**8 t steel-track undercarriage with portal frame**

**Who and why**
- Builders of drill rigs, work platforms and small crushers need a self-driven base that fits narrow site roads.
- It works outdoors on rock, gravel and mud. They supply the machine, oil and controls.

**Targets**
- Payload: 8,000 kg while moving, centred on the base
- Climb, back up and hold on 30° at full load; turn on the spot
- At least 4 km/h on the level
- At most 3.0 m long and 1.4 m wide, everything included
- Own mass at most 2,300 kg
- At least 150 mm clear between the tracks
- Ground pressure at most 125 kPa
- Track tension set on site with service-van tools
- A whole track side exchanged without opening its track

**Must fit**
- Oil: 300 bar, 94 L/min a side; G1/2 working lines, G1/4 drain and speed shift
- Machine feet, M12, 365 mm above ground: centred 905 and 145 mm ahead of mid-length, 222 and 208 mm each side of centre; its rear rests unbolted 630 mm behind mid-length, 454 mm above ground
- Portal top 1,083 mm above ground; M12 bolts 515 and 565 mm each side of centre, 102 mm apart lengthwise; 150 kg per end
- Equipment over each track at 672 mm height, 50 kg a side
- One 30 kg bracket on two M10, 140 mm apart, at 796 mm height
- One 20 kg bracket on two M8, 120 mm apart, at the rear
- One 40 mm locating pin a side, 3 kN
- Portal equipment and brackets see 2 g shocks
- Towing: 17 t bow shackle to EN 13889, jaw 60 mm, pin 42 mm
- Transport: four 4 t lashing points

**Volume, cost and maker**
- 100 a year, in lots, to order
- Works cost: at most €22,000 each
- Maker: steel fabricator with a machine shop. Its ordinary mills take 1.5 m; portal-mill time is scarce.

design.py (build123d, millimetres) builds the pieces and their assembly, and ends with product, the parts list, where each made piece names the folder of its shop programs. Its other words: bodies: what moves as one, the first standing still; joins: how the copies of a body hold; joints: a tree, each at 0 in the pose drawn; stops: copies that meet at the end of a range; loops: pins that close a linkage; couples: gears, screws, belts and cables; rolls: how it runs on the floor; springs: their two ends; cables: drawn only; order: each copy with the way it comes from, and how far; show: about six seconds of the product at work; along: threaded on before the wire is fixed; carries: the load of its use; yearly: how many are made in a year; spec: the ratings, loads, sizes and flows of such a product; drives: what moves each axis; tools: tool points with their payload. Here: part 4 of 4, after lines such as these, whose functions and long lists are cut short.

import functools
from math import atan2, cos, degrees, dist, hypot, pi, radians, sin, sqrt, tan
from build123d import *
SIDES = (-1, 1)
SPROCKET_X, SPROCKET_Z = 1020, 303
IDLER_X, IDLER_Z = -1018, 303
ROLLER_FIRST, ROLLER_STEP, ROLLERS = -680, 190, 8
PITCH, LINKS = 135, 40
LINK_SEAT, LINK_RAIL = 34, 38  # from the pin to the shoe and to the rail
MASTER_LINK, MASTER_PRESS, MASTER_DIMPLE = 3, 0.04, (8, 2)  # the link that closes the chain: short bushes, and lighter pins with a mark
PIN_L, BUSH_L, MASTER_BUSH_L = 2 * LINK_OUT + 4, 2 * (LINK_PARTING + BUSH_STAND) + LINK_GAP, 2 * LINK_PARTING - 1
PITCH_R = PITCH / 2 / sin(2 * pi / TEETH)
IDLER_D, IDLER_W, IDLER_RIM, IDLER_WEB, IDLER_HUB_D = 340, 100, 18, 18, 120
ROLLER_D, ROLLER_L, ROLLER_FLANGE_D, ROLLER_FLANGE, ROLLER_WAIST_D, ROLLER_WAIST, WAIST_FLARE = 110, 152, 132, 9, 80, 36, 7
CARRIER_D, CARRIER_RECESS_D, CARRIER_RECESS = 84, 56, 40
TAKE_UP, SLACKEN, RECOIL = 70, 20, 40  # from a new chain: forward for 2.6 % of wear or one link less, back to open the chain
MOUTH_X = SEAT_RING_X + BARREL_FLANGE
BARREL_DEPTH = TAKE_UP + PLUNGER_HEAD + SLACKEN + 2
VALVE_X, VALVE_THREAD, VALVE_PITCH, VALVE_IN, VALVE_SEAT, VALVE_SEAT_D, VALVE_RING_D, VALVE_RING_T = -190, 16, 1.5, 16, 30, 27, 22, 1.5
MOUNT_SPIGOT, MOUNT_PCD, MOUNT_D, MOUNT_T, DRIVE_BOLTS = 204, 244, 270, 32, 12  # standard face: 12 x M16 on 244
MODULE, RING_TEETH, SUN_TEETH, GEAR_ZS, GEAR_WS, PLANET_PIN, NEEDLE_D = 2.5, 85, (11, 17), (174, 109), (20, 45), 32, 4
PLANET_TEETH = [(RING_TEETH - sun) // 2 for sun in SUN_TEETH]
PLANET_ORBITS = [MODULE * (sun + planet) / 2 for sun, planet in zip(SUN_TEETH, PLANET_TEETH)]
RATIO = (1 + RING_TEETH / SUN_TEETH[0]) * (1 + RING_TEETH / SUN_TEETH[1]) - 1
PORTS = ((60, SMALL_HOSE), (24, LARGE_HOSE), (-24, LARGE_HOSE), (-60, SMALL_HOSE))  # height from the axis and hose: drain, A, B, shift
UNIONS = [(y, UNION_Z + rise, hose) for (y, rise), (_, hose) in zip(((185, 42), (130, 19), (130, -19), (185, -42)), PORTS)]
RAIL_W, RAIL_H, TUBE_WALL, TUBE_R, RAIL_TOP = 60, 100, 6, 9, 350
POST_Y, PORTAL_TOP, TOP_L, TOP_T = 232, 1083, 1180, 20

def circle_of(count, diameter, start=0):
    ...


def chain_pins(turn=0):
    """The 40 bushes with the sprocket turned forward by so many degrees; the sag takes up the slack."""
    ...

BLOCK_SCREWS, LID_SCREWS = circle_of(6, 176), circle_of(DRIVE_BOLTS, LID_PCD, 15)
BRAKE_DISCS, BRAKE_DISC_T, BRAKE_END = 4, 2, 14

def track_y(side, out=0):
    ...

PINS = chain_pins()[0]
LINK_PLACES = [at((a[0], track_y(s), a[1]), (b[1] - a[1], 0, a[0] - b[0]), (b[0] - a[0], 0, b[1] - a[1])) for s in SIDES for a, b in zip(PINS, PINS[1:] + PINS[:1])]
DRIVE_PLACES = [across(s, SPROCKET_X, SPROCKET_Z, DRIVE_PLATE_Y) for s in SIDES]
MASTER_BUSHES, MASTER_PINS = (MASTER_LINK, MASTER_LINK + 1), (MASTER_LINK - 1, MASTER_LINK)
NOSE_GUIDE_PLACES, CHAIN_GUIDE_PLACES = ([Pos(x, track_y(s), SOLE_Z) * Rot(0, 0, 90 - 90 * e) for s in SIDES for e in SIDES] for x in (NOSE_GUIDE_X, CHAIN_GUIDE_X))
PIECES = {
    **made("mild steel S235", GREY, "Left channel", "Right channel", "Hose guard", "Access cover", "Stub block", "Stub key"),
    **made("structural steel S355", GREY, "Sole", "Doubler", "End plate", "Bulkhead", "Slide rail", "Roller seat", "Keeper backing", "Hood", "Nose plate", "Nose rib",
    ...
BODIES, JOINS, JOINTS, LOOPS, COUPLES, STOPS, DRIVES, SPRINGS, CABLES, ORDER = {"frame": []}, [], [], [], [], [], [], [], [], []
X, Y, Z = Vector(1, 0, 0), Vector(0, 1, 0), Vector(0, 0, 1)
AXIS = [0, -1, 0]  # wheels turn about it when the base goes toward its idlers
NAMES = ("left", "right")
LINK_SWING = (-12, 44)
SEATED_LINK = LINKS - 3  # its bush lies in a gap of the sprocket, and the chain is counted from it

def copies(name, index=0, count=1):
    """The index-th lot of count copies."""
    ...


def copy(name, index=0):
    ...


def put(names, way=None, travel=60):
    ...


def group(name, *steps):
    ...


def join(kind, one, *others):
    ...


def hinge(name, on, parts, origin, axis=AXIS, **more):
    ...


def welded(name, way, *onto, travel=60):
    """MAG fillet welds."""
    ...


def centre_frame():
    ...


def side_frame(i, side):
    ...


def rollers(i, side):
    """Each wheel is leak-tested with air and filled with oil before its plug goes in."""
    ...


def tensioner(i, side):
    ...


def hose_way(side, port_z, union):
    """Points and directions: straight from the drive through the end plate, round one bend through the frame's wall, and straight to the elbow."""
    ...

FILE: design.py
def travel_drive(i, side):
    name, place, out = NAMES[i], DRIVE_PLACES[i], Y * side
    lot = lambda **counts: [c for part, count in counts.items() for c in copies(part.replace("_", " "), i, count)]
    housing, drum, rotor, carrier = lot(Drive_housing=1, Drum=1, Motor_rotor=1, Planet_carrier=1)
    fixed = lot(Drive_housing=1, Valve_block=1, Port_cap=1, Swash_plate=1, Brake_plate=BRAKE_DISCS, Brake_piston=1, Brake_spring=1, Shaft_outer_ring=2, Shaft_seal=1, Main_inner_ring=2, Ring_nut=1, Drum_seal=1, Hold_plate=1,
                Second_needle_cage=3, Block_screw=len(BLOCK_SCREWS), Hold_screw=3)
    hub_parts, shaft = lot(Drum=1, Drum_cover=1, Drum_screw=DRIVE_BOLTS, Main_outer_ring=2), lot(Motor_rotor=1, Friction_disc=BRAKE_DISCS, Shaft_inner_ring=2)
    hinge(f"{name} sprocket", "frame", hub_parts + lot(Sprocket=1, Sprocket_screw=DRIVE_BOLTS), place.position)
    hinge(f"{name} motor", "frame", shaft, place.position)
    hinge(f"{name} planet carrier", "frame", [carrier, *lot(First_needle_cage=3)], place.position)
    follows = lambda joint, drive, ratio, *between: COUPLES.append({"follows": joint, "drive": drive, "ratio": ratio, "between": list(between), "unit": True})
    carried = -RING_TEETH / SUN_TEETH[1]
    spins = [(1 - carried) * RING_TEETH / PLANET_TEETH[0], RING_TEETH / PLANET_TEETH[1]]
    for stage, (part, on, start) in enumerate((("First planet", f"{name} planet carrier", 60), ("Second planet", "frame", 0))):
        for k, (x, y) in enumerate(circle_of(3, 2 * PLANET_ORBITS[stage], start)):
            joint = f"{name} {part.lower()} {k + 1}"
            hinge(joint, on, [copy(part, 3 * i + k)], (place * Pos(x, y, GEAR_ZS[stage])).position)
            follows(joint, f"{name} sprocket", spins[stage], copy(part, 3 * i + k), drum)
    follows(f"{name} planet carrier", f"{name} second planet 1", carried / spins[1], carrier, copy("Second planet", 3 * i))
    follows(f"{name} motor", f"{name} first planet 1", -RATIO / spins[0], rotor, copy("First planet", 3 * i))
    # 50 cm3 x 51.4 less losses: rated at 210 bar, peak at 300 bar; speed: 61 rpm on the small displacement
    DRIVES.append({"joint": f"{name} sprocket", "by": [housing, rotor], "rated": 8200, "peak": 11700, "speed": 366, "brake": True})
    join("press", housing, copy("Swash plate", i))  # it rocks on two balls between the two speeds
    join("press", copy("Grommet", i), copy("End plate", i))
    join("press", copy("Wall grommet", i), copy("Flange plate", i))
    unit = fixed + hub_parts + shaft + [carrier] + lot(First_planet=3, Second_planet=3, First_needle_cage=3)
    ORDER.extend([put(lot(Grommet=1), X), put(lot(Wall_grommet=1), -out), put(lot(Large_union=2, Small_union=2), -X), {"put": lot(Large_lock_nut=2, Small_lock_nut=2), "path": [[50, 0, 0], [0, 0, -220]]},
                  group(f"{name} drive", put(unit), put(lot(Large_nipple=2, Small_nipple=2), -X, 20)), put(f"@{name} drive", out, 170), put(lot(Drive_screw=DRIVE_BOLTS), -out, 200),
                  {"put": lot(Large_elbow=2, Small_elbow=2), "path": [[20, 0, 0], [0, 0, -220]]}, put(lot(Large_hose_end=2, Small_hose_end=2), -X, 20),
                  put(lot(Hose_guard=1), out, 180), put(lot(Guard_bolt=2), X, 25), put(lot(Sprocket=1), out, 170), put(lot(Sprocket_screw=DRIVE_BOLTS), out, 45)])
    for (rise, hose), union in zip(PORTS, UNIONS):
        CABLES.append({"d": hose, "finish": "black rubber", "through": [["frame", list(p), list(d)] for p, d in hose_way(side, SPROCKET_Z + rise, union)]})


def heading(pins, k):
    (ax, az), (bx, bz) = pins[k % LINKS], pins[(k + 1) % LINKS]
    return degrees(atan2(bz - az, bx - ax))


def bend(pins, k, way):
    """How far link k is turned against its neighbour on the side of the seated link."""
    return (heading(pins, k) - heading(pins, k - way) + 180) % 360 - 180


def strands():
    """Each link but the seated link, with the way in which it is reached from there."""
    return [((SEATED_LINK + way * step) % LINKS, way) for way in SIDES for step in range(1, LINKS // 2 + (way > 0))]


def chain_parts(i, k, masters, plain, master, count=1):
    """The copies of a joint's piece in link k of track i."""
    if k in masters:
        return copies(master, i * len(masters) + masters.index(k), count)
    return copies(plain, i * (LINKS - len(masters)) + k - sum(m < k for m in masters), count)


def guides(i):
    for lot, (skirt, rib) in enumerate((("Nose guide", "Nose gusset"), ("Chain guide", "Guide gusset"))):
        for n, way in enumerate(SIDES, 2 * i):
            guide, place = copy(skirt, n), len(NOSE_GUIDE_PLACES) * lot + n
            feet, ribs = copies("Guide foot", place, 2), copies(rib, n, 2)
            ORDER.append(group(f"guide {place + 1}", put(guide), *(welded(foot, Z, guide) for foot in feet), *(welded(brace, -Y * way, guide, foot) for brace, foot in zip(ribs, feet))))
            ORDER.extend([put(f"@guide {place + 1}", Y * way, 100), put(copies("Guide bolt", place, 2), -Z, 130)])


def track(i, side):
    """The chain is pressed together link by link, with grease in each joint. With the frame on trestles it is wound round the wheels, and closed by the master link."""
    name, links, sections, pins, shoes = NAMES[i], [], [], [], []
    for k in range(LINKS):
        n, outward = i * LINKS + k, LINK_PLACES[k].z_axis.direction
        left, right, shoe, bolts, nuts = copy("Left link", n), copy("Right link", n), copy("Shoe", n), copies("Shoe bolt", n, 4), copies("Shoe nut", n, 4)
        (bush,), (pin,) = chain_parts(i, k, MASTER_BUSHES, "Track bush", "Master bush"), chain_parts(i, k, MASTER_PINS, "Track pin", "Master pin")
        seals = chain_parts(i, k, MASTER_PINS, "Chain seal", "Master seal", 2)
        links.append([left, right, bush, pin, shoe, *seals, *bolts, *nuts])
        join("press", bush, left, right)
        join("press", pin, left, right)
        if k in MASTER_PINS:
            pins.append(pin)
            sections.append([put(left), put(seals[0], -Y, 10), put(bush, -Y), put(seals[1], -Y, 10), put(right, -Y)])
        else:
            sections.append([put(pin, -Y, PIN_L), put(seals[0], Y, 25), put(left, Y, 30), put(bush, -Y), put(seals[1], -Y, 25), put(right, -Y, 30)])
        inner, outer = (nuts[::2], nuts[1::2])[::-side]
        shoes += [put(shoe, outward), put(outer, Y * side, 130), {"put": inner, "path": [list(Y * -side * 125), list(outward * 100)]}, put(bolts, outward, 40)]
    ORDER.extend([group(f"{name} chain", *(step for back in range(1, LINKS) for step in sections[MASTER_LINK - back])), {"put": [f"@{name} chain"], "in_place": "wound"},
                  group(f"{name} master link", *sections[MASTER_LINK]), put(f"@{name} master link", LINK_PLACES[MASTER_LINK].z_axis.direction, 100), put(pins, Y * side, PIN_L + 100)])
    guides(i)
    ORDER.extend(shoes)
    x, z = PINS[SEATED_LINK]
    hinge(f"{name} link {SEATED_LINK + 1}", f"{name} sprocket", links[SEATED_LINK], (x, track_y(side), z), limp=True, range=[-40, 0.2])
    for k, way in strands():
        x, z = PINS[(k + (way < 0)) % LINKS]
        on = f"{name} link {(k - way) % LINKS + 1}"
        hinge(f"{name} link {k + 1}", on, links[k], (x, track_y(side), z), limp=True, range=sorted(way * a - bend(PINS, k, way) for a in LINK_SWING))
    k = (SEATED_LINK + LINKS // 2 + 1) % LINKS
    LOOPS.append({"between": [f"{name} link {k}", f"{name} link {k + 1}"], "at": [PINS[k][0], track_y(side), PINS[k][1]], "axis": AXIS})


def portal():
    posts = copies("Post", 0, 2)
    steps = [put("Top plate-1"), welded("Eye-1", -Z, "Top plate-1")]
    for i, side in enumerate(SIDES):
        out, post = Y * side, posts[i]
        steps += [welded(post, -Z, "Top plate-1"), welded(copy("Foot", i), -Z, post), welded(copy("Wing", i), out, post, "Top plate-1"), welded(copy("Shelf", i), out, post),
                  welded(copy("Shelf rib", i), out, post, copy("Shelf", i)), welded(copy("Foot rib", i), X, post, copy("Foot", i))]
    ORDER.extend([group("portal", *steps, welded("Arm-1", X, posts[1])), put("@portal", Z, 300), put(copies("Foot washer", 0, 8), Z, 20), put(copies("Foot screw", 0, 8), Z, 40)])


centre_frame()
for stage in (side_frame, tensioner, rollers, travel_drive, track):
    for i, side in enumerate(SIDES):
        stage(i, side)
portal()


@functools.cache
def track_at(turn):
    """With its sprocket turned by so many degrees: how far a track has run, and the values of its joints."""
    pins, on_floor = chain_pins(turn)[0], LINKS // 2 + 6
    run = pins[on_floor][0] - PINS[on_floor][0]
    values = {"sprocket": turn, "idler": turn * PITCH_R / hypot(IDLER_D / 2 + LINK_RAIL, PITCH / 2), "carrier roller": degrees(2 * run / CARRIER_D),
              f"link {SEATED_LINK + 1}": (heading(pins, SEATED_LINK) - heading(PINS, SEATED_LINK) - turn + 180) % 360 - 180}
    values.update({f"link {k + 1}": bend(pins, k, way) - bend(PINS, k, way) for k, way in strands()})
    values.update({f"roller {k + 1}": degrees(2 * run / ROLLER_D) for k in range(1, ROLLERS - 1)})
    return run, values


def driving(*turns):
    runs, values = zip(*map(track_at, turns))
    move = {f"{name} {joint}": round(value, 6) for name, track_values in zip(NAMES, values) for joint, value in track_values.items()}
    return {"move": {**move, "roll": sum(runs) / 2}, "seconds": 0.07, "steady": True}


SHOW = [driving(t, t) for t in (*range(3, 121, 3), *range(117, 59, -3))] + [driving(60 + t, 60 - t) for t in range(3, 61, 3)]

# Supply: the carried machine's pump and valves give 300 bar and 94 L/min a side at the eight unions in the front web.
# Each drive has two working hoses (G1/2), a case drain and a shift line (G1/4). The working pressure lifts the spring
# brake through the counterbalance valve, so the host's stop button, which drops the pressure, closes both brakes.
# There are no sensors, boards or wires.
product = {
    "name": "Steel crawler undercarriage, 8 t",
    "yearly": 100,
    "pieces": PIECES,
    "bodies": BODIES,
    "joins": JOINS,
    "joints": JOINTS,
    "loops": LOOPS,
    "stops": STOPS,
    "couples": COUPLES,
    "drives": DRIVES,
    "springs": SPRINGS,
    "cables": CABLES,
    "rolls": {"along": [-1, 0, 0], "wheels": [[f"{name} roller {k + 1}", copy("Roller", i * ROLLERS + k)] for i, name in enumerate(NAMES) for k in (0, ROLLERS - 1)]},
    "order": ORDER,
    "show": SHOW,
    "tools": [{"on": "Centre pad-1", "at": [0, 0, RAIL_TOP], "payload_kg": 8000}],
    "carries": [{"on": [*copies("Front pad", 0, 2), *copies("Rail pad", 0, 2), *copies("Post seat", 0, 2), "Box top-1"], "newtons": 78500}],
    "spec": {"grams": 1930000, "size": [2580, None, PORTAL_TOP], "mates": [["Large union-1", "G1/2"], ["Small union-1", "G1/4"]],
             "flows": [{"of": "grease", "bar": 480, "bore": 4, "in": [VALVE_X, track_y(s, VALVE_SEAT + 45), IDLER_Z], "out": [MOUTH_X - BARREL_DEPTH + SLACKEN / 2, track_y(s), IDLER_Z]} for s in SIDES]},
}
